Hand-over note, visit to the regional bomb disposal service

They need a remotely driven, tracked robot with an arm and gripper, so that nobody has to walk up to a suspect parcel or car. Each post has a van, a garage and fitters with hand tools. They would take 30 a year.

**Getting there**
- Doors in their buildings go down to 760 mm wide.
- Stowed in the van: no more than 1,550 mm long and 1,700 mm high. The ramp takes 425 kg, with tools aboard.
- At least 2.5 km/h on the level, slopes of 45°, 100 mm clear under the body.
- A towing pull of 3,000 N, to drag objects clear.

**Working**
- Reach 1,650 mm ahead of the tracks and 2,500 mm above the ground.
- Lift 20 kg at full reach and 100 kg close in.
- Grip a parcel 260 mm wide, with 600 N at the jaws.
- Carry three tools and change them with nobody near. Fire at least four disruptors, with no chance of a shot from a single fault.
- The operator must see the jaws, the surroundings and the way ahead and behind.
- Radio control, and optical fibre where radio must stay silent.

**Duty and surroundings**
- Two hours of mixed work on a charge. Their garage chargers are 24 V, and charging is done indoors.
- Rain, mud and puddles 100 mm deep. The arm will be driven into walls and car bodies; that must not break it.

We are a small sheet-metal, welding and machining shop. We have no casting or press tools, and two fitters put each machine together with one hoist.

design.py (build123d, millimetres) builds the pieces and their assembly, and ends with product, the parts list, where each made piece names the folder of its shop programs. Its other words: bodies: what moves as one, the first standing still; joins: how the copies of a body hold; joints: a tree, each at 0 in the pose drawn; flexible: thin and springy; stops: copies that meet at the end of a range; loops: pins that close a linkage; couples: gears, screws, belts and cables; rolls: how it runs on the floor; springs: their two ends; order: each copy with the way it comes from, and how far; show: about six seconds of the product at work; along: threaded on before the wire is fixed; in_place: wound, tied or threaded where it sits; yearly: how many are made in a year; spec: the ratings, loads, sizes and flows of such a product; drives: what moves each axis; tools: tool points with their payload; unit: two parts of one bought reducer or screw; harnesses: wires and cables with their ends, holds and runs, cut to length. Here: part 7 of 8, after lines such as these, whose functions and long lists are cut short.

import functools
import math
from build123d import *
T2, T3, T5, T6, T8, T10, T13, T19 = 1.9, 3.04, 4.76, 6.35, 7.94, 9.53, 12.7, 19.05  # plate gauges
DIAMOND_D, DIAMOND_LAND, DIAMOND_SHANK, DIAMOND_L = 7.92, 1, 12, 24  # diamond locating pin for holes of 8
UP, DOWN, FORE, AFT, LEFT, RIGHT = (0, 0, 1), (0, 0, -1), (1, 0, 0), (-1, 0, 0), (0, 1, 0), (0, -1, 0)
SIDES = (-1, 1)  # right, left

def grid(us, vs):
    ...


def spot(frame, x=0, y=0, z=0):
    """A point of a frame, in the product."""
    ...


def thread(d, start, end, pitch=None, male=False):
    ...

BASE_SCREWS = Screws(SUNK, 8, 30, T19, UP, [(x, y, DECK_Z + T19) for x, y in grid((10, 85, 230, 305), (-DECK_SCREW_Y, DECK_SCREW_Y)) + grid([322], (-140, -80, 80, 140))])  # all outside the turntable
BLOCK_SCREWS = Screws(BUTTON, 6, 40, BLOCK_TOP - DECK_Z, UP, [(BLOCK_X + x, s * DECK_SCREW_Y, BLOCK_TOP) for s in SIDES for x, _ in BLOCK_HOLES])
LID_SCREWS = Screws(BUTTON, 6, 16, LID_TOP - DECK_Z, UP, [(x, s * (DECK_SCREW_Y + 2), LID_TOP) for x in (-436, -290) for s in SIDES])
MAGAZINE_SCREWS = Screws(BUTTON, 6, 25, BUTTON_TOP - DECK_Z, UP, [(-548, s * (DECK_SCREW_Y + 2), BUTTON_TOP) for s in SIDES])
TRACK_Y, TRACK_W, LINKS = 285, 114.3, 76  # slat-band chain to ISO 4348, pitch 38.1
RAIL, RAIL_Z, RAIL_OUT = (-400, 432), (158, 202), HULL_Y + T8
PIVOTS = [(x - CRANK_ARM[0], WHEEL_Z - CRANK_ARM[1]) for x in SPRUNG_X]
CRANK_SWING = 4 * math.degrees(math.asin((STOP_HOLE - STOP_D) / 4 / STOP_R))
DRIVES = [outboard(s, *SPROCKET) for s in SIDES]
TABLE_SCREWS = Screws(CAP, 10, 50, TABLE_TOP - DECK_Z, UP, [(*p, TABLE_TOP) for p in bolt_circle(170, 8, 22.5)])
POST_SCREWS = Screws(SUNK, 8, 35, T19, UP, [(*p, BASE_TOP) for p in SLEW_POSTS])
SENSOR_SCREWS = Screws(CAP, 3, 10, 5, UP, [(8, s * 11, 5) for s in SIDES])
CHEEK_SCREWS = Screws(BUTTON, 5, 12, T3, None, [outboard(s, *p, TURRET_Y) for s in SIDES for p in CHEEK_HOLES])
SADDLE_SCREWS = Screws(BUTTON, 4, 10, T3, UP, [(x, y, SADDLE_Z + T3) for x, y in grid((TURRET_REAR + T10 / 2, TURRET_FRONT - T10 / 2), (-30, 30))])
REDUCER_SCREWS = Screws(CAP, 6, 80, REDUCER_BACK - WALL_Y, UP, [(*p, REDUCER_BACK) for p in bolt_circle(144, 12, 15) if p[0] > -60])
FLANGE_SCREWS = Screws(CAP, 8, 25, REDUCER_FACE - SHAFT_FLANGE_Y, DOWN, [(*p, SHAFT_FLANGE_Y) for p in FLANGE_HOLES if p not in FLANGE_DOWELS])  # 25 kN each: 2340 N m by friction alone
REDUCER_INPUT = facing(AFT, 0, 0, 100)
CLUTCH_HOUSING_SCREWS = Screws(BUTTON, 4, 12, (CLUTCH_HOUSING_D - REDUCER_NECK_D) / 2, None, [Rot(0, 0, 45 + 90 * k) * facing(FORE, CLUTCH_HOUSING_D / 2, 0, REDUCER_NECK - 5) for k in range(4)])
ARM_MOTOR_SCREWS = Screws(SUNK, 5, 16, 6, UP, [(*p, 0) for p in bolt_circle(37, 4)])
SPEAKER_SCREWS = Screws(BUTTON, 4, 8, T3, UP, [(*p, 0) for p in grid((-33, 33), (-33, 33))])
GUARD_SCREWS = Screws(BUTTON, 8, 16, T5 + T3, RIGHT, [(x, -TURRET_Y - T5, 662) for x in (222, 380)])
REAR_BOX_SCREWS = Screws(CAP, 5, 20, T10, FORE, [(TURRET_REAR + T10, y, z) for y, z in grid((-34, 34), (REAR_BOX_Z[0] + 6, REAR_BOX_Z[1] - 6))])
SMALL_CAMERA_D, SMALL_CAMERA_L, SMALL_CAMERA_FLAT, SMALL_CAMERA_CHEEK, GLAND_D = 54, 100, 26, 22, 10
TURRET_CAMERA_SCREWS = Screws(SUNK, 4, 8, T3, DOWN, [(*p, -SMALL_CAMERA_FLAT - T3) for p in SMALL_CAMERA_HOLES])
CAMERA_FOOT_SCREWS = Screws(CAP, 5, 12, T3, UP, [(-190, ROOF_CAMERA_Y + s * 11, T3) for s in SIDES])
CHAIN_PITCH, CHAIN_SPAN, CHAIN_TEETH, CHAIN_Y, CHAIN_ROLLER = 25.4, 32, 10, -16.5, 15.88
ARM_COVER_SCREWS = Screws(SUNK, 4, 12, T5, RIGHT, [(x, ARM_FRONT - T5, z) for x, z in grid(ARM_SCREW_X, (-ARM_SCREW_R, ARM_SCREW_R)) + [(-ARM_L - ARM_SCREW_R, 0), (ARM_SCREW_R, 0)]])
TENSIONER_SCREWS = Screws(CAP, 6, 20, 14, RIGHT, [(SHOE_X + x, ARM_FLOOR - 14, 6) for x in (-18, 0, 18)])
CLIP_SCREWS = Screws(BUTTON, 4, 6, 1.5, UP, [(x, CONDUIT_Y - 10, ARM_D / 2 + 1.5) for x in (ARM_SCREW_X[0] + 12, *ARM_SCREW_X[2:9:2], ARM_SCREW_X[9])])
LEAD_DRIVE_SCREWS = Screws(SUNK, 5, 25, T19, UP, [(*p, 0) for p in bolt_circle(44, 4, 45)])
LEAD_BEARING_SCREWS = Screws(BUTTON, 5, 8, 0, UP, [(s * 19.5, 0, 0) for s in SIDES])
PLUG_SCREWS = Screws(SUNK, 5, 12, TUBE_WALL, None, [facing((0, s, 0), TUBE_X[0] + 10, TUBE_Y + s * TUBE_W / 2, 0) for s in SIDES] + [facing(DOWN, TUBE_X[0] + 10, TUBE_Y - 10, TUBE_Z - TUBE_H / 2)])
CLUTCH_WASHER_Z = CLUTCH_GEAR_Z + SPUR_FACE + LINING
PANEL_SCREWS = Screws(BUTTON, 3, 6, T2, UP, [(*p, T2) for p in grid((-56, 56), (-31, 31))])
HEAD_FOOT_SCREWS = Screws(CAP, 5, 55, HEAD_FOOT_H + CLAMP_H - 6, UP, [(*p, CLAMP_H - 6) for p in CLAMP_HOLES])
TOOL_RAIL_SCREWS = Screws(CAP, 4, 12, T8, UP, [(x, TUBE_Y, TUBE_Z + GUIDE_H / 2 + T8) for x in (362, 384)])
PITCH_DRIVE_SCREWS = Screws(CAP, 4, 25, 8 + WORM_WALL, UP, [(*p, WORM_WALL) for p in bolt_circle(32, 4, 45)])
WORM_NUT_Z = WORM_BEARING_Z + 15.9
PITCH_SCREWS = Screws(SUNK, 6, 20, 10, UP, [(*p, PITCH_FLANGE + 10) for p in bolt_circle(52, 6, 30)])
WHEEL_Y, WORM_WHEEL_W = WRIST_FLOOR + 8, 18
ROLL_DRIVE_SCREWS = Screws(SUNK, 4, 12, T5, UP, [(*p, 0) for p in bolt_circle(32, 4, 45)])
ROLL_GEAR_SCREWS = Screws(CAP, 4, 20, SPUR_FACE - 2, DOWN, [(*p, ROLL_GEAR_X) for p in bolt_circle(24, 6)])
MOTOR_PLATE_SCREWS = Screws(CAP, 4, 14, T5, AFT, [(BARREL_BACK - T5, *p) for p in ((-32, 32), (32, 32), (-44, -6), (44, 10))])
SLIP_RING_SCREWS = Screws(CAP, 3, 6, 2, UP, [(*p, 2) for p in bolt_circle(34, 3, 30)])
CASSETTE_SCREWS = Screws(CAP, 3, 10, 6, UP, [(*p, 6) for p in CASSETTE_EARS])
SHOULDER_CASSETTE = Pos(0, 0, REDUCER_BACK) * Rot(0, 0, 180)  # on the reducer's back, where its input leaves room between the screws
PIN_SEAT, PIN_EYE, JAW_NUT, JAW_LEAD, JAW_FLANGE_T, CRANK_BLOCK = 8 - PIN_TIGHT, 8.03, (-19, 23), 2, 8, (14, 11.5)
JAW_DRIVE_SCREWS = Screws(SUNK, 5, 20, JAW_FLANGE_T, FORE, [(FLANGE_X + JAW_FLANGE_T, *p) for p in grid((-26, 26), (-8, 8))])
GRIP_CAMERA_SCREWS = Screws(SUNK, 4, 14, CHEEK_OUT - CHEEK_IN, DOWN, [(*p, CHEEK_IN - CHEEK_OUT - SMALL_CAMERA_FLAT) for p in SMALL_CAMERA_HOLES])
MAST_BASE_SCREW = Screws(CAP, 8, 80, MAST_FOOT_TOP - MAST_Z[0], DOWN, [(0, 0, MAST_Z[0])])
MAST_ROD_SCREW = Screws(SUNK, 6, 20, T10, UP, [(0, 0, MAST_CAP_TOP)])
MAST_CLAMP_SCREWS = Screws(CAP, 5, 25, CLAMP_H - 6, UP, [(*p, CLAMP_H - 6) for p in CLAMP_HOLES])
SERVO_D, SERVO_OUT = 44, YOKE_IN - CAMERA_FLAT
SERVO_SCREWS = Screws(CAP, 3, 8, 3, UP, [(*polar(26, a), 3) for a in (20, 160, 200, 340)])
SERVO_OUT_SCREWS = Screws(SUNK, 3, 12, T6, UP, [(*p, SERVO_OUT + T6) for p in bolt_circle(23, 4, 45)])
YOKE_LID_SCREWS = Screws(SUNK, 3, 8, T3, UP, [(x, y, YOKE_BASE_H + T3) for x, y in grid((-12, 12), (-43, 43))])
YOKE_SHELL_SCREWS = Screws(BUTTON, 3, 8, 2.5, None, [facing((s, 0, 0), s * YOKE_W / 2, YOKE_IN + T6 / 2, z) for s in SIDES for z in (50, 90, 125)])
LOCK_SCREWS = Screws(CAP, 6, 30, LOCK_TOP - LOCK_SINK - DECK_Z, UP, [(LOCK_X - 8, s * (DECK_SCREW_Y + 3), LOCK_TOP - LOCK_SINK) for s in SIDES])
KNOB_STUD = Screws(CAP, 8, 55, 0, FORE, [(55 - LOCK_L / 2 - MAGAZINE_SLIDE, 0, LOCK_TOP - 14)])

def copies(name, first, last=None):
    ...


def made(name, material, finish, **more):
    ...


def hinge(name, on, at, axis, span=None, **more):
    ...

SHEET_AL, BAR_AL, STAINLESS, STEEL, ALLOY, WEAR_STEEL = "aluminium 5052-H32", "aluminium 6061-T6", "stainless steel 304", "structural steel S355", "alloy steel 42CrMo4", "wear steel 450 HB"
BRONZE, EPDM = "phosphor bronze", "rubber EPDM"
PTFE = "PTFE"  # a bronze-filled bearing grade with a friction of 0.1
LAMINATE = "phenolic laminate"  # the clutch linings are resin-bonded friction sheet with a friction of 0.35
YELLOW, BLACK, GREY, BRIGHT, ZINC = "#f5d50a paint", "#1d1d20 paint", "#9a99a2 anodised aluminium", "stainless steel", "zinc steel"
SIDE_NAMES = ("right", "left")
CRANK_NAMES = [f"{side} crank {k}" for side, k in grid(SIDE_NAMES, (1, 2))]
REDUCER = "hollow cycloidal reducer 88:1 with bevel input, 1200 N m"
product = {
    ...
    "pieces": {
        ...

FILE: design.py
        "Slew pinion screw": {"bought": "ISO4026 M6x8"},
        "Slew read head": {"bought": "absolute multi-turn magnetic angle sensor, read head 5 V with Wiegand counter", "grams": 15, "finish": "black plastic"},
        "Cap screw M3x10": {"bought": SENSOR_SCREWS.name, "finish": BRIGHT},
        "Post screw": {"bought": POST_SCREWS.name, "finish": BRIGHT},
        "Base screw": {"bought": BASE_SCREWS.name, "finish": BRIGHT},
        **made("Slew spacer", BAR_AL, "aluminium"),
        "Slew seal": {"bought": "ORING 199x4"},
        **made("Turntable", BAR_AL, BLACK),
        **made("Turret front", SHEET_AL, BLACK),
        **made("Right wall", BAR_AL, BLACK),
        **made("Left wall", BAR_AL, BLACK),
        **made("Turret back", SHEET_AL, BLACK),
        **made("Turret bar", SHEET_AL, BLACK),
        **made("Right rim", SHEET_AL, BLACK),
        **made("Left rim", SHEET_AL, BLACK),
        "Turntable screw": {"bought": TABLE_SCREWS.name, "finish": BRIGHT},
        "Arm amplifier": {"bought": "two-channel four-quadrant DC motor amplifier 24 V 2 x 60 A, 120 A peak, CAN, with brake outputs, encoder inputs, feed-through terminals and an auxiliary output limited to 2 A", "grams": 520, "finish": "#27406b paint"},
        "Front camera": {"bought": "colour driving camera 24 V, M36 body", "grams": 160, "finish": "black anodised aluminium", "threads": [thread(36, (0, 0, 0), (0, 0, -40), 1.5, True)]},
        "Front camera nut": {"bought": "panel nut M36x1.5", "grams": 12, "finish": "nickel", "threads": [thread(36, (0, 0, 0), (0, 0, 4), 1.5)]},
        **made("Rear box", BAR_AL, BLACK),
        **made("Rear box end", SHEET_AL, BLACK),
        "Loop foot": {"bought": "conduit fitting M25", "grams": 25, "finish": "black plastic", "threads": [thread(25, (0, 0, 0), (0, 0, -19), 1.5, True)]},
        "Conduit nut": {"bought": "panel nut M25x1.5", "grams": 8, "finish": "nickel", "threads": [thread(25, (0, 0, 0), (0, 0, 4), 1.5)]},
        "Fibre socket": {"bought": "rugged optical fibre connector M12", "grams": 40, "finish": "nickel", "threads": [thread(12, (0, 0, 0), (0, 0, -12), 1, True)]},
        "Tether socket": {"bought": "rugged optical fibre connector M12 with cap", "grams": 35, "finish": "nickel", "threads": [thread(12, (0, 0, 0), (0, 0, -12), 1, True)]},
        "Cap screw M5x20": {"bought": REAR_BOX_SCREWS.name, "finish": BRIGHT},
        "Loop head": {"bought": "conduit fitting M25", "grams": 25, "finish": "black plastic", "threads": [thread(25, (0, 0, 0), (0, 0, -19), 1.5, True)]},
        "Roof plug": {"bought": "angled circular connector M12, 4 poles", "grams": 60, "finish": "nickel", "threads": [thread(12, (0, 0, 0), (0, 0, -T10 - 7), 1, True)]},
        **made("Upper arm", BAR_AL, BLACK),
        "Inner elbow bearing inner": {"bought": "taper roller bearing 32909, 45 x 68 x 15", "finish": "steel", "grams": 90},
        "Inner elbow bearing outer": {"bought": "taper roller bearing 32909, 45 x 68 x 15", "finish": "steel", "grams": 90},
        "Outer elbow bearing inner": {"bought": "sealed taper roller bearing 32909, 45 x 68 x 15", "finish": "steel", "grams": 90},
        "Outer elbow bearing outer": {"bought": "sealed taper roller bearing 32909, 45 x 68 x 15", "finish": "steel", "grams": 90},
        "Elbow read head": {"bought": "absolute magnetic angle sensor, read head 5 V", "grams": 12, "finish": "black plastic"},
        **made("Arm conduit", STAINLESS, BLACK),
        "Conduit clip": {"bought": "one-hole pipe clip 6.35", "finish": "black plastic", "grams": 1},
        "Clip screw": {"bought": CLIP_SCREWS.name, "finish": BRIGHT},
        **made("Forearm wall", SHEET_AL, BLACK),
        **made("Lead bracket", BAR_AL, BLACK),
        **made("Forearm post", BAR_AL, BLACK),
        **made("Board pad", SHEET_AL, BLACK),
        **made("Guide tube", BAR_AL, BLACK),
        **made("Forearm keel", SHEET_AL, BLACK),
        **made("Forearm roof", SHEET_AL, BLACK),
        **made("Roof lug", BAR_AL, BLACK, folder="knob_lug"),
        **made("Elbow shaft", ALLOY, "blackened steel", threads=[thread(30, (0, 0, CHAIN_Y - 14), (0, 0, CHAIN_Y - 8.5), 1.5, True)]),
        "Elbow dowel": {"bought": "ISO2338 10x20"},
        "Elbow magnet ring": {"bought": "magnetic code ring 110 x 8", "finish": "#4a3b33 rubber", "grams": 40},
        "Axis board spacer": {"bought": "nylon spacer 3.2 x 6 x 4", "material": "PA6", "finish": "white plastic", "grams": 0.1},
        **made("Forearm board", "FR4", "green", folder="axis_board"),
        **made("Firing board", "FR4", "green"),
        "Arming switch": {"bought": "sealed key switch M19, 24 V 3 A, key free only when off", "grams": 40, "finish": "nickel", "threads": [thread(19, (0, 0, 0), (0, 0, -26), 1, True)]},
        "Arming switch nut": {"bought": "panel nut M19x1", "grams": 4, "finish": "nickel", "threads": [thread(19, (0, 0, 0), (0, 0, 4), 1)]},
        **made("Slide pad", PTFE, "#6b4a2b plastic"),
        **made("Wiper", EPDM, "black rubber"),
        **made("Tool rail", STAINLESS, "#a9a29c stainless steel"),
        "Tool rail screw": {"bought": TOOL_RAIL_SCREWS.name, "finish": BRIGHT},
        "Lead drive": {"bought": "planetary gear motor 24 V 150 W, 5:1, with brake and encoder", "grams": 1650, "finish": "dark grey paint", "threads": LEAD_DRIVE_SCREWS.threads()},
        "Lead drive shaft": {"bought": "planetary gear motor 24 V 150 W, 5:1, with brake and encoder", "grams": 55, "finish": "steel"},
        "Lead drive screw": {"bought": LEAD_DRIVE_SCREWS.name, "finish": BRIGHT},
        "Lead bearing inner": {"bought": "double-row angular-contact ball bearing 3201, 12 x 32 x 15.9", "finish": "steel", "grams": 25},
        "Lead bearing outer": {"bought": "double-row angular-contact ball bearing 3201, 12 x 32 x 15.9", "finish": "steel", "grams": 25},
        "Button screw M5x8": {"bought": LEAD_BEARING_SCREWS.name, "finish": BRIGHT},
        "Lead read head": {"bought": "absolute multi-turn magnetic angle sensor, read head 5 V with Wiegand counter", "grams": 15, "finish": "black plastic"},
        **made("Telescope tube", BAR_AL, "#d8d4cc anodised aluminium"),
        **made("Wrist block", BAR_AL, "#3c3c48 paint"),
        "Block grommet": {"bought": "split rubber cable bush 12.5 x 5.4", "material": "rubber EPDM", "finish": "black rubber", "grams": 1},
        "Pitch drive": {"bought": "planetary gear motor 24 V 150 W, 56:1, with brake and encoder", "grams": 1050, "finish": "dark grey paint", "threads": PITCH_DRIVE_SCREWS.threads()},
        "Pitch drive shaft": {"bought": "planetary gear motor 24 V 150 W, 56:1, with brake and encoder", "grams": 45, "finish": "steel"},
        "Pitch drive screw": {"bought": PITCH_DRIVE_SCREWS.name, "finish": BRIGHT},
        **made("Tube plug", BAR_AL, "aluminium"),
        "Tube grommet": {"bought": "split rubber cable bush 18 x 7.2", "material": "rubber EPDM", "finish": "black rubber", "grams": 4},
        "Lead nut": {"bought": "trapezoidal lead screw Tr16x4 with machined end and bronze flange nut", "grams": 160, "finish": "bronze"},
        "Lead screw": {"bought": "trapezoidal lead screw Tr16x4 with machined end and bronze flange nut", "grams": 640, "finish": "steel", "threads": [thread(12, (0, 0, CLUTCH_WASHER_Z + 12), (0, 0, CLUTCH_WASHER_Z + 3), 1, True)]},
        "Plug screw": {"bought": PLUG_SCREWS.name, "finish": BRIGHT},
        **made("Lead collar", "steel C45", "blackened steel", folder="clutch_collar"),
        "Collar pin": {"bought": "ISO2338 4x26"},
        "Lead magnet ring": {"bought": "magnetic code ring 36 x 6", "finish": "#4a3b33 rubber", "grams": 12},
        **made("Lead lining", LAMINATE, "#6b4a2b plastic", folder="small_lining"),
        **made("Lead gear", ALLOY, "blackened steel"),
        "Lead clutch spring": {"bought": "disc spring DIN 2093, 25 x 12.2 x 0.7", "material": "spring steel", "finish": "blackened steel", "grams": 2.9},
        "Clutch nut": {"bought": "ISO4035 M12x1"},
        **made("Lead pinion", ALLOY, "blackened steel"),
        "Lead pinion screw": {"bought": "ISO4026 M5x8"},
        **made("Socket panel", SHEET_AL, BLACK),
        "Trigger socket": {"bought": "sealed push-pull socket M10, 2 poles, with cap", "grams": 12, "finish": "nickel", "threads": [thread(10, (0, 0, 0), (0, 0, -10), 1, True)]},
        "Trigger socket nut": {"bought": "panel nut M10x1", "grams": 3, "finish": "nickel", "threads": [thread(10, (0, 0, 0), (0, 0, 4), 1)]},
        "Tool socket": {"bought": "circular tool socket M22, 4 poles, with cap", "grams": 55, "finish": "#8b8660 paint", "threads": [thread(22, (0, 0, 0), (0, 0, -12), 1.5, True)]},
        "Button screw M3x6": {"bought": PANEL_SCREWS.name, "finish": BRIGHT},
        "Tool knob": {"bought": "star knob M8x15", "grams": 27, "finish": "#b5482e plastic", "threads": [thread(8, (0, 0, 0), (0, 0, -15), male=True)]},
        **made("Elbow sprocket", ALLOY, "blackened steel"),
        "Elbow locknut": {"bought": "locknut KM6, M30x1.5", "grams": 43, "finish": "steel", "threads": [thread(30, (0, 0, 0), (0, 0, 7), 1.5)]},
        **made("Drive sprocket", ALLOY, "blackened steel"),
        **made("Chain tensioner", BRONZE, "bronze"),
        "Tensioner washer": {"bought": "ISO7089 M6"},
        "Cap screw M6x20": {"bought": TENSIONER_SCREWS.name, "finish": BRIGHT},
        "Elbow chain": {"bought": "roller chain ANSI 80 Super-H, allowable load 20.6 kN, breaking load 98 kN, 74 links", "grams": 6200, "finish": "steel"},
        **made("Chain strip", LAMINATE, "#6b4a2b plastic"),
        **made("Arm cover", BAR_AL, BLACK),
        **made("Arm bush", BRONZE, "bronze"),
        "Countersunk screw M4x12": {"bought": ARM_COVER_SCREWS.name, "finish": BRIGHT},
        "Sprocket circlip": {"bought": "circlip DIN 471, 45 x 1.75", "flexible": True, "material": "spring steel", "grams": 8, "finish": "blackened steel"},
        "Arm drive": {"bought": REDUCER, "grams": 4600, "finish": "dark grey paint", "threads": CLUTCH_HOUSING_SCREWS.threads(REDUCER_INPUT.inverse()) + CASSETTE_SCREWS.threads(SHOULDER_CASSETTE.inverse())},
        "Arm drive flange": {"bought": REDUCER, "grams": 2000, "finish": "steel", "threads": FLANGE_SCREWS.threads()},
        "Arm drive input": {"bought": REDUCER, "grams": 80, "finish": "steel"},
        **made("Shoulder shaft", ALLOY, "blackened steel"),
        "Shoulder clutch": {"bought": "friction slip coupling 45, keyed bores 12, set to 21 N m", "grams": 300, "finish": "blackened steel"},
        "Shoulder motor": {"bought": "planetary gear motor 24 V 350 W, 25:1, with spring brake and encoder", "grams": 3200, "finish": "dark grey paint", "threads": ARM_MOTOR_SCREWS.threads()},
        "Shoulder motor shaft": {"bought": "planetary gear motor 24 V 350 W, 25:1, with spring brake and encoder", "grams": 40, "finish": "steel"},
        **made("Chain shaft", ALLOY, "blackened steel"),
        "Elbow clutch": {"bought": "friction slip coupling 45, keyed bores 12, set to 11.4 N m", "grams": 300, "finish": "blackened steel"},
        "Elbow motor": {"bought": "planetary gear motor 24 V 250 W, 18:1, with spring brake and encoder", "grams": 2800, "finish": "dark grey paint", "threads": ARM_MOTOR_SCREWS.threads()},
        "Elbow motor shaft": {"bought": "planetary gear motor 24 V 250 W, 18:1, with spring brake and encoder", "grams": 40, "finish": "steel"},
        "Flange dowel": {"bought": f"diamond dowel pin, hardened and ground, shank 8 m6 x {DIAMOND_SHANK}, head {DIAMOND_D} x {DIAMOND_L - DIAMOND_SHANK}", "grams": 7, "finish": "steel"},
        "Cap screw M8x25": {"bought": FLANGE_SCREWS.name, "finish": BRIGHT},
        **made("Clutch housing", BAR_AL, "aluminium"),
        "Button screw M4x12": {"bought": CLUTCH_HOUSING_SCREWS.name, "finish": BRIGHT},
        "Arm motor screw": {"bought": ARM_MOTOR_SCREWS.name, "finish": BRIGHT},
        "Arm drive dowel": {"bought": "ISO2338 6x24"},
        "Arm drive screw": {"bought": REDUCER_SCREWS.name, "finish": BRIGHT},
        "Shoulder magnet ring": {"bought": "magnetic code ring 136 x 8", "finish": "#4a3b33 rubber", "grams": 66},
        **made("Saddle", SHEET_AL, BLACK),
        "Button screw M4x10": {"bought": SADDLE_SCREWS.name, "finish": BRIGHT},
        "Shoulder read head": {"bought": "absolute magnetic angle sensor, read head 5 V", "grams": 12, "finish": "black plastic"},
        "Outer pitch bearing inner": {"bought": "sealed angular-contact ball bearing 7006, 30 x 55 x 13", "finish": "steel", "grams": 58},
        "Outer pitch bearing outer": {"bought": "sealed angular-contact ball bearing 7006, 30 x 55 x 13", "finish": "steel", "grams": 58},
        "Pitch spacer": {"bought": "ground spacer ring 30 x 37 x 3", "grams": 8, "finish": "steel"},
        "Inner pitch bearing inner": {"bought": "angular-contact ball bearing 7006, 30 x 55 x 13", "finish": "steel", "grams": 58},
        "Inner pitch bearing outer": {"bought": "angular-contact ball bearing 7006, 30 x 55 x 13", "finish": "steel", "grams": 58},
        "Pitch read head": {"bought": "absolute magnetic angle sensor, read head 5 V", "grams": 12, "finish": "black plastic"},
        **made("Wrist barrel", BAR_AL, GREY),
        "Front roll bearing inner": {"bought": "thin-section ball bearing 6810, 50 x 65 x 7", "finish": "steel", "grams": 26},
        "Front roll bearing outer": {"bought": "thin-section ball bearing 6810, 50 x 65 x 7", "finish": "steel", "grams": 26},
        "Rear roll bearing inner": {"bought": "thin-section ball bearing 6807, 35 x 47 x 7", "finish": "steel", "grams": 15},
        "Rear roll bearing outer": {"bought": "thin-section ball bearing 6807, 35 x 47 x 7", "finish": "steel", "grams": 15},
        "Roll read head": {"bought": "absolute magnetic angle sensor, read head 5 V", "grams": 12, "finish": "black plastic"},
        "Barrel grommet": {"bought": "split rubber cable bush 9 x 4.6", "material": "rubber EPDM", "finish": "black rubber", "grams": 1},
        **made("Roll spindle", "aluminium 7075-T6", GREY),
        "Roll seal": {"bought": "ORING 60x2.62"},
        "Spindle grommet": {"bought": "rubber cable bush 5.5 x 2.4", "material": "rubber EPDM", "finish": "black rubber", "grams": 0.2},
        "Jaw drive": {"bought": "spindle gear motor 24 V 90 W, 66:1, with thrust bearings, Tr12x2 spindle and encoder", "grams": 620, "finish": "dark grey paint"},
        "Jaw spindle": {"bought": "spindle gear motor 24 V 90 W, 66:1, with thrust bearings, Tr12x2 spindle and encoder", "grams": 92, "finish": "steel", "threads": [thread(12, (0, 0, 34), (0, 0, 115), JAW_LEAD, True)]},
        "Jaw drive screw": {"bought": JAW_DRIVE_SCREWS.name, "finish": BRIGHT},
        **made("Roll gear", ALLOY, "blackened steel"),
        "Rotor bush": {"bought": "rubber bush 12.5 x 8.7 x 8", "material": "rubber EPDM", "finish": "black rubber", "grams": 1},
        "Roll magnet ring": {"bought": "magnetic code ring 48 x 7", "finish": "#4a3b33 rubber", "grams": 15},
        "Roll gear screw": {"bought": ROLL_GEAR_SCREWS.name, "finish": BRIGHT},
        **made("Motor plate", SHEET_AL, "aluminium"),
        "Slip ring": {"bought": "capsule slip ring with gold contacts, 2 circuits of 5 A and 10 of 2 A", "grams": 35, "finish": "black plastic"},
        "Slip ring rotor": {"bought": "capsule slip ring with gold contacts, 2 circuits of 5 A and 10 of 2 A", "grams": 8, "finish": "brass"},
        "Slip ring screw": {"bought": SLIP_RING_SCREWS.name, "finish": BRIGHT},
        **made("Wrist board", "FR4", "green", folder="axis_board"),
        "Roll drive": {"bought": "planetary gear motor 24 V 90 W, 156:1, with brake and encoder", "grams": 820, "finish": "dark grey paint", "threads": ROLL_DRIVE_SCREWS.threads()},
        "Roll drive shaft": {"bought": "planetary gear motor 24 V 90 W, 156:1, with brake and encoder", "grams": 48, "finish": "steel", "threads": [thread(10, (0, 0, CLUTCH_WASHER_Z + 10), (0, 0, CLUTCH_WASHER_Z - 0.5), 1, True)]},
        **made("Roll collar", "steel C45", "blackened steel", folder="clutch_collar"),
        **made("Roll cone", BRONZE, "bronze"),
        **made("Roll pinion", ALLOY, "blackened steel"),
        "Roll clutch spring": {"bought": "stack of two disc springs DIN 2093, 23 x 10.2 x 1.25", "material": "spring steel", "finish": "blackened steel", "grams": 6.6},
        "Roll clutch nut": {"bought": "ISO4035 M10x1"},
        "Motor plate screw": {"bought": MOTOR_PLATE_SCREWS.name, "finish": BRIGHT},
        **made("Pitch shaft", ALLOY, "blackened steel", threads=[thread(25, (0, 0, WHEEL_Y + 28.5), (0, 0, WHEEL_Y + 36.5), 1.5, True)]),
        "Countersunk screw M6x20": {"bought": PITCH_SCREWS.name, "finish": BRIGHT},
        "Pitch magnet ring": {"bought": "magnetic code ring 74 x 7", "finish": "#4a3b33 rubber", "grams": 23},
        **made("Jaw nut", BRONZE, "bronze", threads=[thread(12, (JAW_NUT[0], 0, 0), (JAW_NUT[1], 0, 0), JAW_LEAD)]),
        **made("Upper cheek", "aluminium 7075-T6", GREY, folder="gripper_cheek"),
        **made("Gripper camera housing", BAR_AL, "#74727e anodised aluminium", folder="small_camera_housing"),
        "Gripper camera": {"bought": "colour bullet camera 24 V with LED ring", "grams": 90, "finish": "black plastic"},
        "Gripper camera screw": {"bought": GRIP_CAMERA_SCREWS.name, "finish": BRIGHT},
        **made("Jaw", STAINLESS, "#a9a29c stainless steel"),
        **made("Jaw link", STAINLESS, "#a9a29c stainless steel"),
        **made("Jaw strap", STAINLESS, "#a9a29c stainless steel"),
        **made("Strap spacer", BRONZE, "bronze"),
        "Dowel pin 8x30": {"bought": "ISO2338 8x30"},
        **made("Crank block", ALLOY, "blackened steel"),
        **made("Jaw pad", "rubber NR", "black rubber"),
        **made("Lower cheek", "aluminium 7075-T6", GREY, folder="gripper_cheek"),
        "Cheek pin": {"bought": "ISO2338 8x50"},
        "Strap pin": {"bought": "ISO2338 8x18"},
        **made("Pitch clutch plate", "steel C45", "blackened steel"),
        "Worm wheel": {"bought": "worm reducer set 36:1, module 2.5: hardened worm shaft and bronze wheel", "grams": 540, "finish": "bronze"},
        "Worm": {"bought": "worm reducer set 36:1, module 2.5: hardened worm shaft and bronze wheel", "grams": 240, "finish": "steel", "threads": [thread(15, (0, 0, WORM_NUT_Z + 5.3), (0, 0, WORM_NUT_Z - 1), 1, True)]},
        "Worm needle bearing": {"bought": "drawn-cup needle bearing HK 1612, 16 x 22 x 12", "finish": "steel", "grams": 12},
        "Worm bearing inner": {"bought": "sealed double-row angular-contact ball bearing 3202, 15 x 35 x 15.9", "finish": "steel", "grams": 32},
        "Worm bearing outer": {"bought": "sealed double-row angular-contact ball bearing 3202, 15 x 35 x 15.9", "finish": "steel", "grams": 32},
        "Worm locknut": {"bought": "locknut KM2, M15x1", "grams": 10, "finish": "steel", "threads": [thread(15, (0, 0, 0), (0, 0, 5), 1)]},
        "Pitch clutch spring": {"bought": "disc spring DIN 2093, 50 x 25.4 x 2.5", "material": "spring steel", "finish": "blackened steel", "grams": 29},
        "Pitch locknut": {"bought": "locknut KM5, M25x1.5", "grams": 28, "finish": "steel", "threads": [thread(25, (0, 0, 0), (0, 0, 7), 1.5)]},
        **made("Barrel cover", SHEET_AL, GREY),
        **made("Barrel end", SHEET_AL, GREY),
        **made("Worm cap", BAR_AL, "#3c3c48 paint"),
        **made("Wrist cover", SHEET_AL, "#3c3c48 paint"),
        **made("Camera bracket", SHEET_AL, BLACK),
        **made("Turret camera housing", BAR_AL, "#74727e anodised aluminium", folder="small_camera_housing"),
        "Turret camera": {"bought": "colour bullet camera 24 V with LED ring", "grams": 90, "finish": "black plastic"},
        "Camera gland": {"bought": "brass cable gland M10", "grams": 6, "finish": "nickel", "threads": [thread(GLAND_D, (0, 0, 0), (0, 0, -8), male=True)]},
        "Turret camera screw": {"bought": TURRET_CAMERA_SCREWS.name, "finish": BRIGHT},
        "Camera foot screw": {"bought": CAMERA_FOOT_SCREWS.name, "finish": BRIGHT},
        **made("Left cover", SHEET_AL, BLACK),
        **made("Right cover", SHEET_AL, BLACK),
        **made("Side box", BAR_AL, BLACK),
        "Fibre port": {"bought": "rugged optical fibre gland M12", "grams": 25, "finish": "nickel", "threads": [thread(12, (0, 0, 0), (0, 0, -12), 1, True)]},
        "Radio": {"bought": "radio unit 24 V 15 W: CAN data modem with bus terminator, video transmitter with fused camera inputs, and fibre converter", "grams": 600, "finish": "aluminium"},
        "Data aerial socket": {"bought": "whip aerial 430 MHz on a BNC bulkhead socket", "grams": 35, "finish": "nickel", "threads": [thread(12, (0, 0, 0), (0, 0, -14), 1, True)]},
        "Data aerial": {"bought": "whip aerial 430 MHz on a BNC bulkhead socket", "grams": 20, "finish": "black rubber"},
        **made("Guard strap", SHEET_AL, BLACK),
        **made("Guard ring", BAR_AL, BLACK),
        "Video aerial socket": {"bought": "whip aerial 2.3 GHz on a BNC bulkhead socket", "grams": 45, "finish": "nickel", "threads": [thread(12, (0, 0, 0), (0, 0, -46), 1, True)]},
        "Video aerial": {"bought": "whip aerial 2.3 GHz on a BNC bulkhead socket", "grams": 20, "finish": "black rubber"},
        "Guard screw": {"bought": GUARD_SCREWS.name, "finish": BRIGHT},
        "Aerial grommet": {"bought": "rubber cable bush 7 x 2", "material": "rubber EPDM", "finish": "black rubber", "grams": 0.2},
        "Cheek screw": {"bought": CHEEK_SCREWS.name, "finish": BRIGHT},
        **made("Side box lid", SHEET_AL, BLACK),
        "Loudspeaker": {"bought": "waterproof loudspeaker 8 ohm 5 W", "grams": 190, "finish": "#5a3a35 plastic", "threads": SPEAKER_SCREWS.threads(through=5)},
        "Speaker screw": {"bought": SPEAKER_SCREWS.name, "finish": BRIGHT},
        **made("Head foot", BAR_AL, BLACK),
        **made("Mast tube", BAR_AL, BLACK),
        **made("Mast collar", SHEET_AL, BLACK),
        **made("Mast web", SHEET_AL, BLACK),
        **made("Mast plate", SHEET_AL, BLACK),
        **made("Lower chain bracket", BAR_AL, BLACK),
        **made("Mast bush", "PA12", "grey plastic"),
        "Mast grommet": {"bought": "rubber cable bush 8.5 x 4", "material": "rubber EPDM", "finish": "black rubber", "grams": 0.2},
        **made("Inner mast", BAR_AL, "black anodised aluminium"),
        **made("Mast cap", SHEET_AL, "black anodised aluminium"),
        **made("Upper chain bracket", BAR_AL, "black anodised aluminium"),
        **made("Mast foot", BAR_AL, "aluminium"),
        "Mast cylinder": {"bought": "in-line electric linear actuator 24 V 30 W, 300 N, stroke 300, self-locking", "grams": 1300, "finish": "aluminium", "threads": MAST_BASE_SCREW.threads()},
        "Mast rod": {"bought": "in-line electric linear actuator 24 V 30 W, 300 N, stroke 300, self-locking", "grams": 300, "finish": "steel", "threads": MAST_ROD_SCREW.threads()},
        "Mast base screw": {"bought": MAST_BASE_SCREW.name, "finish": BRIGHT},
        "Cable chain": {"bought": "plastic energy chain 20 x 16 inside, bend radius 40", "grams": 120, "material": "PA6", "finish": "black plastic"},
        "Cable chain run": {"bought": "plastic energy chain 20 x 16 inside, bend radius 40", "grams": 140, "material": "PA6", "finish": "black plastic"},
        **made("Head clamp", BAR_AL, BLACK),
        "Mast clamp screw": {"bought": MAST_CLAMP_SCREWS.name, "finish": BRIGHT},
        "Head foot screw": {"bought": HEAD_FOOT_SCREWS.name, "finish": BRIGHT},
        **made("Head neck", BAR_AL, BLACK),
        "Neck grommet": {"bought": "split rubber cable bush 27 x 2.4", "material": "rubber EPDM", "finish": "black rubber", "grams": 4},
        "Pan servo": {"bought": "hollow-shaft servo actuator 24 V 10 W, 400:1, self-locking, CAN", "grams": 160, "finish": "black anodised aluminium"},
        "Pan output": {"bought": "hollow-shaft servo actuator 24 V 10 W, 400:1, self-locking, CAN", "grams": 35, "finish": "steel", "threads": SERVO_OUT_SCREWS.threads(through=SERVO_OUT - 3.2)},
        "Servo screw": {"bought": SERVO_SCREWS.name, "finish": BRIGHT},
        **made("Yoke base", BAR_AL, BLACK),
        "Servo output screw": {"bought": SERVO_OUT_SCREWS.name, "finish": BRIGHT},
        **made("Yoke lid", SHEET_AL, BLACK),
        "Yoke lid screw": {"bought": YOKE_LID_SCREWS.name, "finish": BRIGHT},
        **made("Yoke plate", BAR_AL, "aluminium"),
        **made("Camera barrel", BAR_AL, BLACK),
        **made("Lamp pod", BAR_AL, BLACK),
        "Lamp": {"bought": "sealed LED spot lamp MR11 24 V 3 W", "grams": 25, "finish": "chrome"},
        "Camera window": {"bought": "glass window 63.8 x 3", "material": "glass", "grams": 24, "finish": "clear"},
        "Zoom camera": {"bought": "colour zoom camera module 24 V 4 W", "grams": 210, "finish": "black plastic"},
        "Tilt servo": {"bought": "hollow-shaft servo actuator 24 V 10 W, 400:1, self-locking, CAN", "grams": 160, "finish": "black anodised aluminium"},
        "Tilt output": {"bought": "hollow-shaft servo actuator 24 V 10 W, 400:1, self-locking, CAN", "grams": 35, "finish": "steel", "threads": SERVO_OUT_SCREWS.threads(through=SERVO_OUT - 3.2)},
        **made("Trunnion", BRONZE, "bronze"),
        **made("Camera cap", BAR_AL, BLACK),
        "Camera set screw": {"bought": "ISO4026 M5x12"},
        **made("Yoke shell", BAR_AL, BLACK),
        "Yoke shell screw": {"bought": YOKE_SHELL_SCREWS.name, "finish": BRIGHT},
        "Head knob": {"bought": "star knob M8x30", "grams": 32, "finish": "#b5482e plastic", "threads": [thread(8, (0, 0, 0), (0, 0, -30), male=True)]},
        "Mast plug": {"bought": "circular connector M16, 7 poles", "grams": 60, "finish": "#8b8660 paint", "threads": [thread(16, (0, 0, 0), (0, 0, -5), 1, True)]},
        **made("Forearm cover", SHEET_AL, BLACK),
        "Front gasket": {"bought": "self-adhesive closed-cell EPDM foam tape, 7 wide and 2 thick, for the front hatch", "material": "foam", "finish": "black rubber"},
        "Front lid washer": {"bought": "shim washer DIN 988, 7 x 13 x 1.4", "finish": "stainless steel", "grams": 1},
        **made("Front lid", SHEET_AL, YELLOW),
        **made("Lid bar", BAR_AL, YELLOW),
        **made("Corner block", BAR_AL, BLACK),
        "Block screw": {"bought": BLOCK_SCREWS.name, "finish": BRIGHT},
        "Battery gasket": {"bought": "self-adhesive closed-cell EPDM foam tape, 7 wide and 2 thick, for the battery hatch", "material": "foam", "finish": "black rubber"},
        "Battery lid washer": {"bought": "shim washer DIN 988, 7 x 13 x 1.4", "finish": "stainless steel", "grams": 1},
        **made("Battery lid", SHEET_AL, YELLOW),
        **made("Magazine base", SHEET_AL, BLACK),
        **made("Magazine sill", SHEET_AL, BLACK),
        **made("Magazine end", SHEET_AL, BLACK),
        **made("Sill end", SHEET_AL, BLACK),
        **made("Magazine lug", BAR_AL, BLACK),
        **made("Magazine hood", SHEET_AL, BLACK),
        **made("Seat arm", BAR_AL, BLACK),
        **made("Seat ring", BAR_AL, BLACK),
        "Seat pin": {"bought": "ISO2338 5x10"},
        "Seat plunger": {"bought": "spring ball plunger M8x16", "grams": 5, "finish": "stainless steel", "threads": [thread(8, (0, 0, 16), (0, 0, 0), male=True)]},
        "Battery lid screw": {"bought": LID_SCREWS.name, "finish": BRIGHT},
        **made("Magazine button", STAINLESS, BRIGHT),
        "Magazine screw": {"bought": MAGAZINE_SCREWS.name, "finish": BRIGHT},
        **made("Lock block", BAR_AL, "#38383e paint"),
        "Lock screw": {"bought": LOCK_SCREWS.name, "finish": BRIGHT},
        "Lock knob": {"bought": "star knob M8x55 with dog point", "grams": 43, "finish": "#d8622e plastic", "threads": [thread(8, (0, 0, 0), (0, 0, -KNOB_STUD.length), male=True)]},
        "Power tool": {"bought": "accessory cordless drill drive with trigger lead and gripper adapter", "grams": 2200, "finish": "#202128 plastic"},
        "Tool plug": {"bought": "circular tool plug, 4 poles", "grams": 60, "finish": "#8b8660 paint"},
        "Window breaker": {"bought": "accessory window breaker with gripper adapter", "grams": 320, "finish": "#b9b6c4 plastic"},
        **made("Blade shank", STEEL, BLACK),
        **made("Hook blade", STEEL, BLACK),
        **made("Cable drum", "PA12", "grey plastic"),
        **made("Cable cassette", "PA12", "grey plastic"),
        "Post clip": {"bought": "snap-on cross clip for a 12.7 post and a 5.6 cable", "material": "PA6", "finish": "black plastic", "grams": 2},
        "Tie mount": {"bought": "adhesive cable tie mount 19 x 19", "material": "PA6", "finish": "black plastic", "grams": 1},
    },
    "bodies": {
        "hull": ["Belly-1"],
        "right sprocket": ["Track drive flange-1", "Sprocket-1", "Sprocket hub-1", *copies("Sprocket bolt", 1, 3), *copies("Sprocket washer", 1, 3), *copies("Sprocket nut", 1, 3),
            *copies("Hub screw", 1, 12)],
        "left sprocket": ["Track drive flange-2", "Sprocket-2", "Sprocket hub-2", *copies("Sprocket bolt", 4, 6), *copies("Sprocket washer", 4, 6), *copies("Sprocket nut", 4, 6),
            *copies("Hub screw", 13, 24)],
        "right crank 1": ["Bell crank-1", "Crank pivot-1", "Pivot bolt-1", "Pivot washer-1", "Pivot circlip-1", "Crank shim-1", "Crank stud-1", "Stud washer-5", "Crank screw-1", "Axle-5", "Wheel bearing inner-5",
            "Wheel bearing inner-15", "Washer M12-5", "Axle screw-5"],
        "right crank 2": ["Bell crank-2", "Crank pivot-2", "Pivot bolt-2", "Pivot washer-2", "Pivot circlip-2", "Crank shim-2", "Crank stud-2", "Stud washer-6", "Crank screw-2", "Axle-6", "Wheel bearing inner-6",
            "Wheel bearing inner-16", "Washer M12-6", "Axle screw-6"],
        "left crank 1": ["Bell crank-3", "Crank pivot-3", "Pivot bolt-3", "Pivot washer-3", "Pivot circlip-3", "Crank shim-3", "Crank stud-3", "Stud washer-7", "Crank screw-3", "Axle-7", "Wheel bearing inner-7",
            "Wheel bearing inner-17", "Washer M12-7", "Axle screw-7"],
        "left crank 2": ["Bell crank-4", "Crank pivot-4", "Pivot bolt-4", "Pivot washer-4", "Pivot circlip-4", "Crank shim-4", "Crank stud-4", "Stud washer-8", "Crank screw-4", "Axle-8", "Wheel bearing inner-8",
            "Wheel bearing inner-18", "Washer M12-8", "Axle screw-8"],
        "right tensioner": ["Guide nut-1", *copies("Guide liner", 1, 2), "Guide screw-1", "Idler carrier-1", *copies("Tension washer", 1, 2), *copies("Tension nut", 1, 2), *copies("Tension bolt", 1, 2), "Axle-9",
            "Wheel bearing inner-9", "Wheel bearing inner-19", "Washer M12-9", "Idler screw-1"],
        "left tensioner": ["Guide nut-2", *copies("Guide liner", 3, 4), "Guide screw-2", "Idler carrier-2", *copies("Tension washer", 3, 4), *copies("Tension nut", 3, 4), *copies("Tension bolt", 3, 4), "Axle-10",
            "Wheel bearing inner-10", "Wheel bearing inner-20", "Washer M12-10", "Idler screw-2"],
        "right wheel 1": ["Wheel bearing outer-1", "Wheel-1", "Wheel bearing outer-11", "Wheel cap-1"],
        "right wheel 4": ["Wheel bearing outer-2", "Wheel-2", "Wheel bearing outer-12", "Wheel cap-2"],
        "left wheel 1": ["Wheel bearing outer-3", "Wheel-3", "Wheel bearing outer-13", "Wheel cap-3"],

        "left wheel 4": ["Wheel bearing outer-4", "Wheel-4", "Wheel bearing outer-14", "Wheel cap-4"],
        "right wheel 2": ["Wheel bearing outer-5", "Wheel-5", "Wheel bearing outer-15", "Wheel cap-5"],
        "right wheel 3": ["Wheel bearing outer-6", "Wheel-6", "Wheel bearing outer-16", "Wheel cap-6"],
        "left wheel 2": ["Wheel bearing outer-7", "Wheel-7", "Wheel bearing outer-17", "Wheel cap-7"],
        "left wheel 3": ["Wheel bearing outer-8", "Wheel-8", "Wheel bearing outer-18", "Wheel cap-8"],
        "right idler": ["Wheel bearing outer-9", "Wheel-9", "Wheel bearing outer-19", "Wheel cap-9"],
        "left idler": ["Wheel bearing outer-10", "Wheel-10", "Wheel bearing outer-20", "Wheel cap-10"],
        "right roller": ["Roller bearing outer-1", "Return roller-1", "Roller bearing outer-3", "Roller cap-1"],
        "left roller": ["Roller bearing outer-2", "Return roller-2", "Roller bearing outer-4", "Roller cap-2"],
        "turret": ["Slewing ring inner-1", "Slew pressure ring-1", *copies("Slew lining", 1, 2), "Slew gear-1", "Slew magnet ring-1", *copies("Slew clutch spring", 1, 8),
            *copies("Slew clutch screw", 1, 8), "Slew spacer-1", "Slew seal-1", "Turntable-1", "Turret front-1", "Right wall-1", "Left wall-1", "Turret back-1", "Turret bar-1", "Right rim-1",
            "Left rim-1", *copies("Turntable screw", 1, 8), "Arm amplifier-1", *copies("Cap screw M4x8", 9, 12), "Front camera-1", "Front camera nut-1", "Rear box-1", "Rear box end-1",
            "Loop foot-1", "Conduit nut-1", "Fibre socket-1", "Tether socket-1", *copies("Small panel nut", 1, 2), *copies("Cap screw M5x20", 1, 4), "Loop head-1", "Conduit nut-2", "Roof plug-1", "Small panel nut-3",
            "Shoulder motor-1", "Elbow motor-1", *copies("Clutch housing", 1, 2), *copies("Button screw M4x12", 1, 8), *copies("Arm motor screw", 1, 8),
            "Arm drive-1", "Arm drive-2", *copies("Arm drive dowel", 1, 12), *copies("Arm drive screw", 1, 20), "Saddle-1", *copies("Button screw M4x10", 1, 4),
            "Shoulder read head-1", *copies("Cap screw M3x10", 7, 8), "Camera bracket-1", "Turret camera housing-1", "Turret camera-1", "Camera gland-2", *copies("Turret camera screw", 1, 2),
            *copies("Camera foot screw", 1, 2), "Left cover-1", "Right cover-1", "Side box-1", *copies("Button screw M5x8", 3, 8), "Fibre port-1", "Small panel nut-4", "Radio-1",
            *copies("Cap screw M4x8", 13, 16), "Data aerial socket-1", "Small panel nut-5", "Data aerial-1", "Guard strap-1", "Guard ring-1", "Video aerial socket-1",
            "Small panel nut-6", "Video aerial-1", *copies("Guard screw", 1, 2), *copies("Nut M8", 3, 4), "Aerial grommet-1", *copies("Cheek screw", 1, 18), "Side box lid-1",
            "Loudspeaker-1", *copies("Speaker screw", 1, 4), *copies("Button screw M4x10", 9, 14), *copies("Tie mount", 15, 17), "Cable cassette-1", *copies("Cap screw M3x10", 25, 26)],
        "slew pinion": ["Slew drive shaft-1", "Slew pinion-1", "Slew pinion screw-1"],
        "shoulder rotor": ["Arm drive input-1", "Shoulder clutch-1", "Shoulder motor shaft-1"],
        "elbow rotor": ["Arm drive input-2", "Elbow clutch-1", "Elbow motor shaft-1"],
        "upper arm": ["Upper arm-1", "Inner elbow bearing outer-1", "Outer elbow bearing outer-1", "Elbow read head-1", *copies("Cap screw M3x10", 3, 4), "Arm conduit-1",
            *copies("Conduit clip", 1, 6), *copies("Clip screw", 1, 6), "Chain tensioner-1", *copies("Tensioner washer", 1, 3), *copies("Cap screw M6x20", 1, 3), "Elbow chain-1",
            "Arm cover-1", "Arm bush-1", *copies("Countersunk screw M4x12", 1, 24), "Arm drive flange-1", "Shoulder shaft-1", *copies("Chain strip", 1, 2),
            "Flange dowel-1", *copies("Cap screw M8x25", 1, 12), "Shoulder magnet ring-1", *copies("Tie mount", 18, 23), *copies("Cable drum", 1, 2)],
        "forearm": ["Inner elbow bearing inner-1", "Outer elbow bearing inner-1", "Forearm wall-1", "Lead bracket-1", *copies("Forearm post", 1, 6), *copies("Board pad", 1, 4),
            "Firing board-1", *copies("Axis board spacer", 9, 12), *copies("Cap screw M3x10", 21, 24), "Arming switch-1", "Arming switch nut-1", *copies("Elbow dowel", 1, 4),
            "Guide tube-1", "Forearm keel-1", "Forearm roof-1", "Roof lug-1", "Elbow shaft-1", *copies("Countersunk screw M8x20", 5, 12), "Elbow magnet ring-1", *copies("Axis board spacer", 1, 4),
            "Forearm board-1", *copies("Cap screw M3x10", 13, 16), *copies("Slide pad", 1, 8), "Wiper-1", "Tool rail-1", *copies("Tool rail screw", 1, 2), "Lead drive-1",
            *copies("Lead drive screw", 1, 4), "Lead bearing outer-1", *copies("Button screw M5x8", 1, 2), "Lead read head-1", *copies("Cap screw M3x10", 5, 6), "Socket panel-1",
            *copies("Trigger socket", 1, 5), *copies("Trigger socket nut", 1, 5), "Tool socket-1", "Large panel nut-5", *copies("Button screw M3x6", 1, 4), "Tool knob-1", "Elbow sprocket-1",
            "Elbow locknut-1", "Head foot-1", "Head clamp-2", *copies("Head foot screw", 1, 4), "Head neck-2", "Button screw M3x6-10", "Neck grommet-2", "Pan servo-2", *copies("Servo screw", 5, 8),
            "Head knob-2", "Forearm cover-1", *copies("Button screw M4x10", 15, 22), "Post clip-1", *copies("Tie mount", 24, 27), "Cable cassette-2", *copies("Cap screw M3x10", 27, 28)],
        "lead pinion": ["Lead drive shaft-1", "Lead pinion-1", "Lead pinion screw-1"],
        "lead screw": ["Lead bearing inner-1", "Lead screw-1", *copies("Lead collar", 1, 2), "Collar pin-1", "Collar pin-3", "Lead magnet ring-1", *copies("Lead lining", 1, 2), "Lead gear-1", "Washer M12-13",
            "Lead clutch spring-1", "Clutch nut-1"],
        "telescope": ["Telescope tube-1", "Button screw M3x6-11", "Wrist block-1", "Block grommet-1", "Pitch drive-1", *copies("Pitch drive screw", 1, 4), "Tube plug-1", "Tube grommet-1", "Lead nut-1",
            *copies("Cap screw M5x20", 5, 8), *copies("Plug screw", 1, 3), "Outer pitch bearing outer-1", "Inner pitch bearing outer-1", "Pitch read head-1",
            *copies("Cap screw M3x10", 9, 10), "Worm needle bearing-1", "Worm bearing outer-1", "Worm cap-1", *copies("Countersunk screw M4x12", 29, 32), "Wrist cover-1", *copies("Button screw M4x10", 5, 8),
            "Cable cassette-3", *copies("Cap screw M3x10", 29, 30)],
        "worm": ["Pitch drive shaft-1", "Worm-1", "Worm bearing inner-1", "Worm locknut-1"],
        "chain shaft": ["Drive sprocket-1", "Sprocket circlip-1", "Arm drive flange-2", "Chain shaft-1", "Flange dowel-2", *copies("Cap screw M8x25", 13, 24)],
        "wrist": ["Outer pitch bearing inner-1", "Pitch spacer-1", "Inner pitch bearing inner-1", "Wrist barrel-1", "Front roll bearing outer-1", "Rear roll bearing outer-1",
            "Roll read head-1", *copies("Cap screw M3x10", 11, 12), "Barrel grommet-1", "Motor plate-1", "Slip ring-1", *copies("Slip ring screw", 1, 3),
            *copies("Axis board spacer", 5, 8), "Wrist board-1", *copies("Cap screw M3x10", 17, 20), "Roll drive-1", *copies("Countersunk screw M4x12", 25, 28), *copies("Motor plate screw", 1, 4),
            "Pitch shaft-1", *copies("Countersunk screw M6x20", 1, 6), "Pitch magnet ring-1", *copies("Pitch clutch plate", 1, 2), "Worm wheel-1", "Pitch clutch spring-1",
            "Pitch locknut-1", "Barrel cover-1", "Barrel end-1", *copies("Button screw M3x6", 5, 8), "Cable drum-3"],
        "gripper": ["Front roll bearing inner-1", "Rear roll bearing inner-1", "Roll spindle-1", "Roll seal-1", "Spindle grommet-1", "Jaw drive-1", *copies("Jaw drive screw", 1, 4),
            "Roll gear-1", "Rotor bush-1", "Roll magnet ring-1", *copies("Roll gear screw", 1, 6), "Slip ring rotor-1", "Upper cheek-1", *copies("Cap screw M6x20", 4, 5),
            "Gripper camera housing-1", "Gripper camera-1", "Camera gland-1", *copies("Gripper camera screw", 1, 2), "Lower cheek-1", *copies("Cap screw M6x20", 6, 7), *copies("Cheek pin", 1, 2), *copies("Strap pin", 1, 4)],
        "jaw spindle": ["Jaw spindle-1"],
        "roll pinion": ["Roll drive shaft-1", "Roll collar-1", "Collar pin-2", *copies("Roll cone", 1, 2), "Roll pinion-1", "Roll clutch spring-1", "Roll clutch nut-1"],
        "jaw nut": ["Jaw nut-1"],
        "right jaw": ["Jaw-1", *copies("Dowel pin 8x30", 1, 2), *copies("Jaw pad", 1, 5)],
        "left jaw": ["Jaw-2", *copies("Dowel pin 8x30", 3, 4), *copies("Jaw pad", 6, 10)],
        "right link": ["Jaw link-1", "Dowel pin 8x30-5"],
        "left link": ["Jaw link-2", "Dowel pin 8x30-6"],
        "right block": ["Crank block-1"],
        "left block": ["Crank block-2"],
        "right strap": [*copies("Jaw strap", 1, 2), "Strap spacer-1"],
        "left strap": [*copies("Jaw strap", 3, 4), "Strap spacer-2"],
        "mast": ["Inner mast-1", "Mast cap-1", "Upper chain bracket-1", "Mast rod-1", "Countersunk screw M6x20-7", "Cable chain run-1", "Button screw M4x12-9", "Head clamp-1",
            *copies("Mast clamp screw", 1, 4), "Head neck-1", "Button screw M3x6-9", "Neck grommet-1", "Pan servo-1", *copies("Servo screw", 1, 4), "Head knob-1", "Mast plug-1"],
        "mast pan": ["Pan output-1", "Yoke base-1", *copies("Servo output screw", 1, 4), "Yoke lid-1", *copies("Yoke lid screw", 1, 4), *copies("Yoke plate", 1, 2), *copies("Countersunk screw M4x12", 33, 40),
            "Tilt output-1", *copies("Servo output screw", 9, 12), "Trunnion-1", *copies("Yoke shell", 1, 2), *copies("Yoke shell screw", 1, 12), *copies("Yoke shell screw", 25, 26), "Tie mount-31"],
        "arm pan": ["Pan output-2", "Yoke base-2", *copies("Servo output screw", 5, 8), "Yoke lid-2", *copies("Yoke lid screw", 5, 8), *copies("Yoke plate", 3, 4), *copies("Countersunk screw M4x12", 41, 48),
            "Tilt output-2", *copies("Servo output screw", 13, 16), "Trunnion-2", *copies("Yoke shell", 3, 4), *copies("Yoke shell screw", 13, 24), *copies("Yoke shell screw", 27, 28), "Tie mount-32"],
        "mast tilt": ["Camera barrel-1", *copies("Lamp pod", 1, 2), *copies("Lamp", 1, 2), "Camera window-1", "Zoom camera-1", "Tilt servo-1", *copies("Servo screw", 9, 12),
            "Camera cap-1", *copies("Camera set screw", 1, 2), "Tie mount-33"],
        "arm tilt": ["Camera barrel-2", *copies("Lamp pod", 3, 4), *copies("Lamp", 3, 4), "Camera window-2", "Zoom camera-2", "Tilt servo-2", *copies("Servo screw", 13, 16),
            "Camera cap-2", *copies("Camera set screw", 3, 4), "Tie mount-34"],
    },
    # Rubber bushes are sold oversize, and drawn as they sit
    # The base plate and the screwed covers are bedded in a sealant that stays soft, which is left out
    "joins": [
        ["Mast pad-1", "Belly-1", "weld"],
        *[[a, "Belly-1", "weld"] for a in copies("Hull side", 1, 2)],
        ["Nose-1", "Belly-1", "weld"],
        *[[a, b, "weld"] for a, b in grid(copies("Nose", 1, 1), copies("Hull side", 1, 2))],
        *[[a, "Belly-1", "weld"] for a in copies("Bulkhead", 1, 2)],
        *[[a, b, "weld"] for a, b in grid(copies("Bulkhead", 1, 2), copies("Hull side", 1, 2))],
        *[[a, "Belly-1", "weld"] for a in copies("Bearer", 1, 4)],
        ["Battery tray-1", "Belly-1", "weld"],
        ["Deck-1", "Belly-1", "weld"],
        *[[a, b, "weld"] for a, b in grid(copies("Deck", 1, 1), copies("Hull side", 1, 2))],
        ["Deck-1", "Nose-1", "weld"],
        *[[f"Side rail-{k}", f"Hull side-{k}", "weld"] for k in range(1, 3)],
        *[[f"Drive pad-{k}", f"Hull side-{k}", "weld"] for k in range(1, 3)],
        *[[f"Idler pad-{k}", f"Hull side-{k}", "weld"] for k in range(1, 3)],
        *[[f"Roller boss-{k}", f"Hull side-{k}", "weld"] for k in range(1, 3)],
        *[[f"Pivot boss-{k + 1}", f"{plate}-{k // 2 + 1}", "weld"] for k, plate in grid(range(4), ("Hull side", "Side rail"))],
        *[[a, "Nose-1", "weld"] for a in copies("Spring seat", 1, 2)],
        ["Towing eye-1", "Nose-1", "weld"],
        *[[f"Stop pin-{k + 1}", f"Side rail-{k // 2 + 1}", "press"] for k in range(4)],
        *[[f"Stop pin-{k + 1}", f"Hull side-{k // 2 + 1}", "press"] for k in range(4)],
        *[[f"Crank bush-{k}", f"Pivot boss-{k}", "press"] for k in range(1, 5)],
        *[[f"Crank pivot-{k}", f"Bell crank-{k}", "press"] for k in range(1, 5)],
        *[[f"Wheel bearing outer-{k}", f"Wheel-{k}", "press"] for k in range(1, 11)],
        *[[f"Roller bearing outer-{k}", f"Return roller-{k}", "press"] for k in range(1, 3)],
        *[[f"Wheel bearing outer-{k + 10}", f"Wheel-{k}", "press"] for k in range(1, 11)],
        *[[f"Roller bearing outer-{k + 2}", f"Return roller-{k}", "press"] for k in range(1, 3)],
        *[[f"Wheel cap-{k}", f"Wheel-{k}", "snap"] for k in range(1, 11)],
        *[[f"Roller cap-{k}", f"Return roller-{k}", "snap"] for k in range(1, 3)],
        *[[f"Cleat-{k + 1}", f"Track chain-{k // 76 + 1}", "glue"] for k in range(152)],
        *[[f"Cushion-{k}", host, "glue"] for k, host in enumerate(["Bearer-1"] * 2 + ["Bearer-2"] * 2 + ["Battery tray-1"] * 2, 1)],
        *[[a, "Base plate-1", "press"] for a in ("Dowel pin 8x30-7", "Flange dowel-3")],
        ["Slew magnet ring-1", "Slew pressure ring-1", "glue"],
        ["Turret front-1", "Turntable-1", "weld"],
        ["Right wall-1", "Turntable-1", "weld"],
        ["Right wall-1", "Turret front-1", "weld"],
        ["Left wall-1", "Turntable-1", "weld"],
        ["Left wall-1", "Turret front-1", "weld"],
        ["Turret back-1", "Right wall-1", "weld"],
        ["Turret back-1", "Left wall-1", "weld"],
        ["Turret bar-1", "Right wall-1", "weld"],
        ["Turret bar-1", "Left wall-1", "weld"],
        ["Right rim-1", "Right wall-1", "weld"],
        ["Right rim-1", "Turntable-1", "weld"],
        ["Left rim-1", "Left wall-1", "weld"],
        ["Left rim-1", "Turntable-1", "weld"],
        ["Rear box end-1", "Rear box-1", "weld"],
        ["Inner elbow bearing outer-1", "Upper arm-1", "press"],
        ["Outer elbow bearing outer-1", "Upper arm-1", "press"],
        ["Inner elbow bearing inner-1", "Elbow shaft-1", "press"],
        ["Outer elbow bearing inner-1", "Elbow shaft-1", "press"],
        *[[a, "Arm conduit-1", "clamp"] for a in copies("Conduit clip", 1, 6)],
        ["Lead bracket-1", "Forearm wall-1", "weld"],
        *[[a, "Forearm wall-1", "weld"] for a in copies("Forearm post", 1, 6)],
        *[[a, "Forearm wall-1", "weld"] for a in copies("Board pad", 1, 4)],
        ["Guide tube-1", "Forearm wall-1", "weld"],
        ["Forearm keel-1", "Forearm wall-1", "weld"],
        ["Forearm keel-1", "Guide tube-1", "weld"],
        ["Forearm roof-1", "Forearm wall-1", "weld"],
        ["Forearm roof-1", "Guide tube-1", "weld"],
        ["Forearm roof-1", "Forearm keel-1", "weld"],
        ["Roof lug-1", "Forearm roof-1", "weld"],
        *[[a, "Elbow shaft-1", "press"] for a in copies("Elbow dowel", 1, 4)],
        ["Elbow magnet ring-1", "Elbow shaft-1", "glue"],
        *[[a, "Guide tube-1", "press"] for a in copies("Slide pad", 1, 8)],
        ["Wiper-1", "Guide tube-1", "glue"],
        ["Lead bearing outer-1", "Lead bracket-1", "press"],
        ["Wrist block-1", "Telescope tube-1", "weld"],
        ["Block grommet-1", "Wrist block-1", "press"],
        ["Tube grommet-1", "Tube plug-1", "press"],
        ["Collar pin-1", "Lead collar-1", "press"],
        ["Collar pin-3", "Lead collar-2", "press"],
        ["Lead magnet ring-1", "Lead collar-1", "glue"],
        *[[a, "Lead gear-1", "glue"] for a in copies("Lead lining", 1, 2)],
        ["Arm bush-1", "Arm cover-1", "press"],
        *[[a, "Upper arm-1", "glue"] for a in copies("Chain strip", 1, 2)],
        ["Flange dowel-1", "Shoulder shaft-1", "press"],
        ["Flange dowel-2", "Chain shaft-1", "press"],
        *[[a, "Left wall-1", "press"] for a in copies("Arm drive dowel", 1, 6)],
        *[[a, "Right wall-1", "press"] for a in copies("Arm drive dowel", 7, 12)],
        ["Shoulder magnet ring-1", "Upper arm-1", "glue"],
        ["Outer pitch bearing outer-1", "Wrist block-1", "press"],
        ["Inner pitch bearing outer-1", "Wrist block-1", "press"],
        ["Front roll bearing outer-1", "Wrist barrel-1", "press"],
        ["Rear roll bearing outer-1", "Wrist barrel-1", "press"],
        ["Front roll bearing inner-1", "Roll spindle-1", "press"],
        ["Barrel grommet-1", "Wrist barrel-1", "press"],
        ["Spindle grommet-1", "Roll spindle-1", "press"],
        ["Rotor bush-1", "Roll gear-1", "press"],
        ["Roll magnet ring-1", "Roll gear-1", "glue"],
        ["Slip ring rotor-1", "Rotor bush-1", "press"],
        ["Collar pin-2", "Roll collar-1", "press"],
        ["Pitch magnet ring-1", "Pitch shaft-1", "glue"],
        ["Gripper camera-1", "Gripper camera housing-1", "glue"],
        *[[f"Dowel pin 8x30-{k + 1}", f"Jaw-{k // 2 + 1}", "press"] for k in range(4)],
        *[[f"Dowel pin 8x30-{k + 4}", f"Jaw link-{k}", "press"] for k in range(1, 3)],
        *[[f"Jaw pad-{k + 1}", f"Jaw-{k // 5 + 1}", "glue"] for k in range(10)],
        *[[f"Strap spacer-{k // 2 + 1}", f"Jaw strap-{k + 1}", "press"] for k in range(4)],
        *[[a, "Lower cheek-1", "press"] for a in copies("Cheek pin", 1, 2) + copies("Strap pin", 3, 4)],
        *[[a, "Upper cheek-1", "press"] for a in copies("Cheek pin", 1, 2) + copies("Strap pin", 1, 2)],
        ["Barrel end-1", "Barrel cover-1", "weld"],
        ["Worm needle bearing-1", "Wrist block-1", "press"],
        ["Worm bearing outer-1", "Wrist block-1", "press"],
        ["Turret camera-1", "Turret camera housing-1", "glue"],
        ["Guard ring-1", "Guard strap-1", "weld"],
        ["Aerial grommet-1", "Side box-1", "press"],
        ["Mast collar-1", "Mast tube-1", "weld"],
        ["Mast web-1", "Mast tube-1", "weld"],
        ["Mast plate-1", "Mast web-1", "weld"],
        ["Mast plate-1", "Mast collar-1", "weld"],
        ["Lower chain bracket-1", "Mast tube-1", "weld"],
        ["Mast bush-1", "Mast tube-1", "glue"],
        ["Mast grommet-1", "Mast tube-1", "press"],
        ["Mast cap-1", "Inner mast-1", "weld"],
        ["Upper chain bracket-1", "Inner mast-1", "weld"],
        *[[f"Neck grommet-{k}", f"Head neck-{k}", "press"] for k in range(1, 3)],
        *[[f"Lamp pod-{k + 1}", f"Camera barrel-{k // 2 + 1}", "weld"] for k in range(4)],
        *[[f"Lamp-{k}", f"Lamp pod-{k}", "glue"] for k in range(1, 5)],
        *[[f"Camera window-{k}", f"Camera barrel-{k}", "glue"] for k in range(1, 3)],
        ["Trunnion-1", "Yoke plate-2", "press"],
        ["Trunnion-2", "Yoke plate-4", "press"],
        ["Front gasket-1", "Deck-1", "glue"],
        *[[a, "Deck-1", "glue"] for a in copies("Front lid washer", 1, 4)],
        ["Lid bar-1", "Battery lid-1", "weld"],
        ["Lid bar-2", "Front lid-1", "weld"],
        ["Lid bar-3", "Front lid-1", "weld"],
        ["Battery gasket-1", "Deck-1", "glue"],
        *[[a, "Deck-1", "glue"] for a in copies("Battery lid washer", 1, 8)],
        ["Magazine sill-1", "Magazine base-1", "weld"],
        *[[a, "Magazine base-1", "weld"] for a in copies("Magazine end", 1, 2)],
        *[[f"Sill end-{k}", b, "weld"] for k in (1, 2) for b in ("Magazine base-1", "Magazine sill-1", f"Magazine end-{k}")],
        *[[f"Magazine lug-{k}", f"Magazine end-{k}", "weld"] for k in range(1, 3)],
        *[[a, b, "weld"] for a, b in grid(copies("Magazine hood", 1, 1), copies("Magazine end", 1, 2))],
        ["Seat arm-1", "Sill end-1", "weld"],
        ["Seat arm-2", "Magazine sill-1", "weld"],
        ["Seat arm-3", "Magazine sill-1", "weld"],
        *[[f"Seat ring-{k + 1}", f"Seat arm-{k // 2 + 1}", "weld"] for k in range(6)],
        *[[f"Seat pin-{k}", f"Seat ring-{k}", "press"] for k in range(1, 7)],
        ["Power tool-1", "Seat plunger-3", "snap"],
        ["Tool plug-1", "Magazine sill-1", "rests"],
        ["Window breaker-1", "Seat plunger-4", "snap"],
        ["Blade shank-1", "Seat plunger-5", "snap"],
        ["Hook blade-1", "Blade shank-1", "weld"],
        ["Post clip-1", "Forearm post-6", "clamp"],
        *[[a, "Hull side-1", "glue"] for a in copies("Tie mount", 1, 4)],
        *[[a, "Hull side-2", "glue"] for a in copies("Tie mount", 5, 12)],
        ["Tie mount-13", "Belly-1", "glue"],
        ["Tie mount-14", "Electronics tray-1", "glue"],
        *[[a, "Left wall-1", "glue"] for a in copies("Tie mount", 15, 16)],
        ["Tie mount-17", "Right wall-1", "glue"],
        *[[a, "Upper arm-1", "glue"] for a in copies("Tie mount", 18, 23)],
        ["Tie mount-24", "Forearm wall-1", "glue"],
        *[[a, "Forearm roof-1", "glue"] for a in copies("Tie mount", 25, 27)],
        *[[a, "Mast tube-1", "glue"] for a in copies("Tie mount", 28, 30)],
        ["Tie mount-31", "Yoke plate-1", "glue"],
        ["Tie mount-32", "Yoke plate-3", "glue"],
        ["Tie mount-33", "Zoom camera-1", "glue"],
        ["Tie mount-34", "Zoom camera-2", "glue"],
    ],
    "joints": [
        *[hinge(f"{name} track", "hull", spot(frame, z=TRACK_Y), LEFT, moves=f"{name} sprocket") for name, frame in zip(SIDE_NAMES, DRIVES)],
        *[hinge(name, "hull", (x, s * (RAIL_OUT + 7), z), LEFT, (0, CRANK_SWING)) for name, (s, (x, z)) in zip(CRANK_NAMES, grid(SIDES, PIVOTS))],
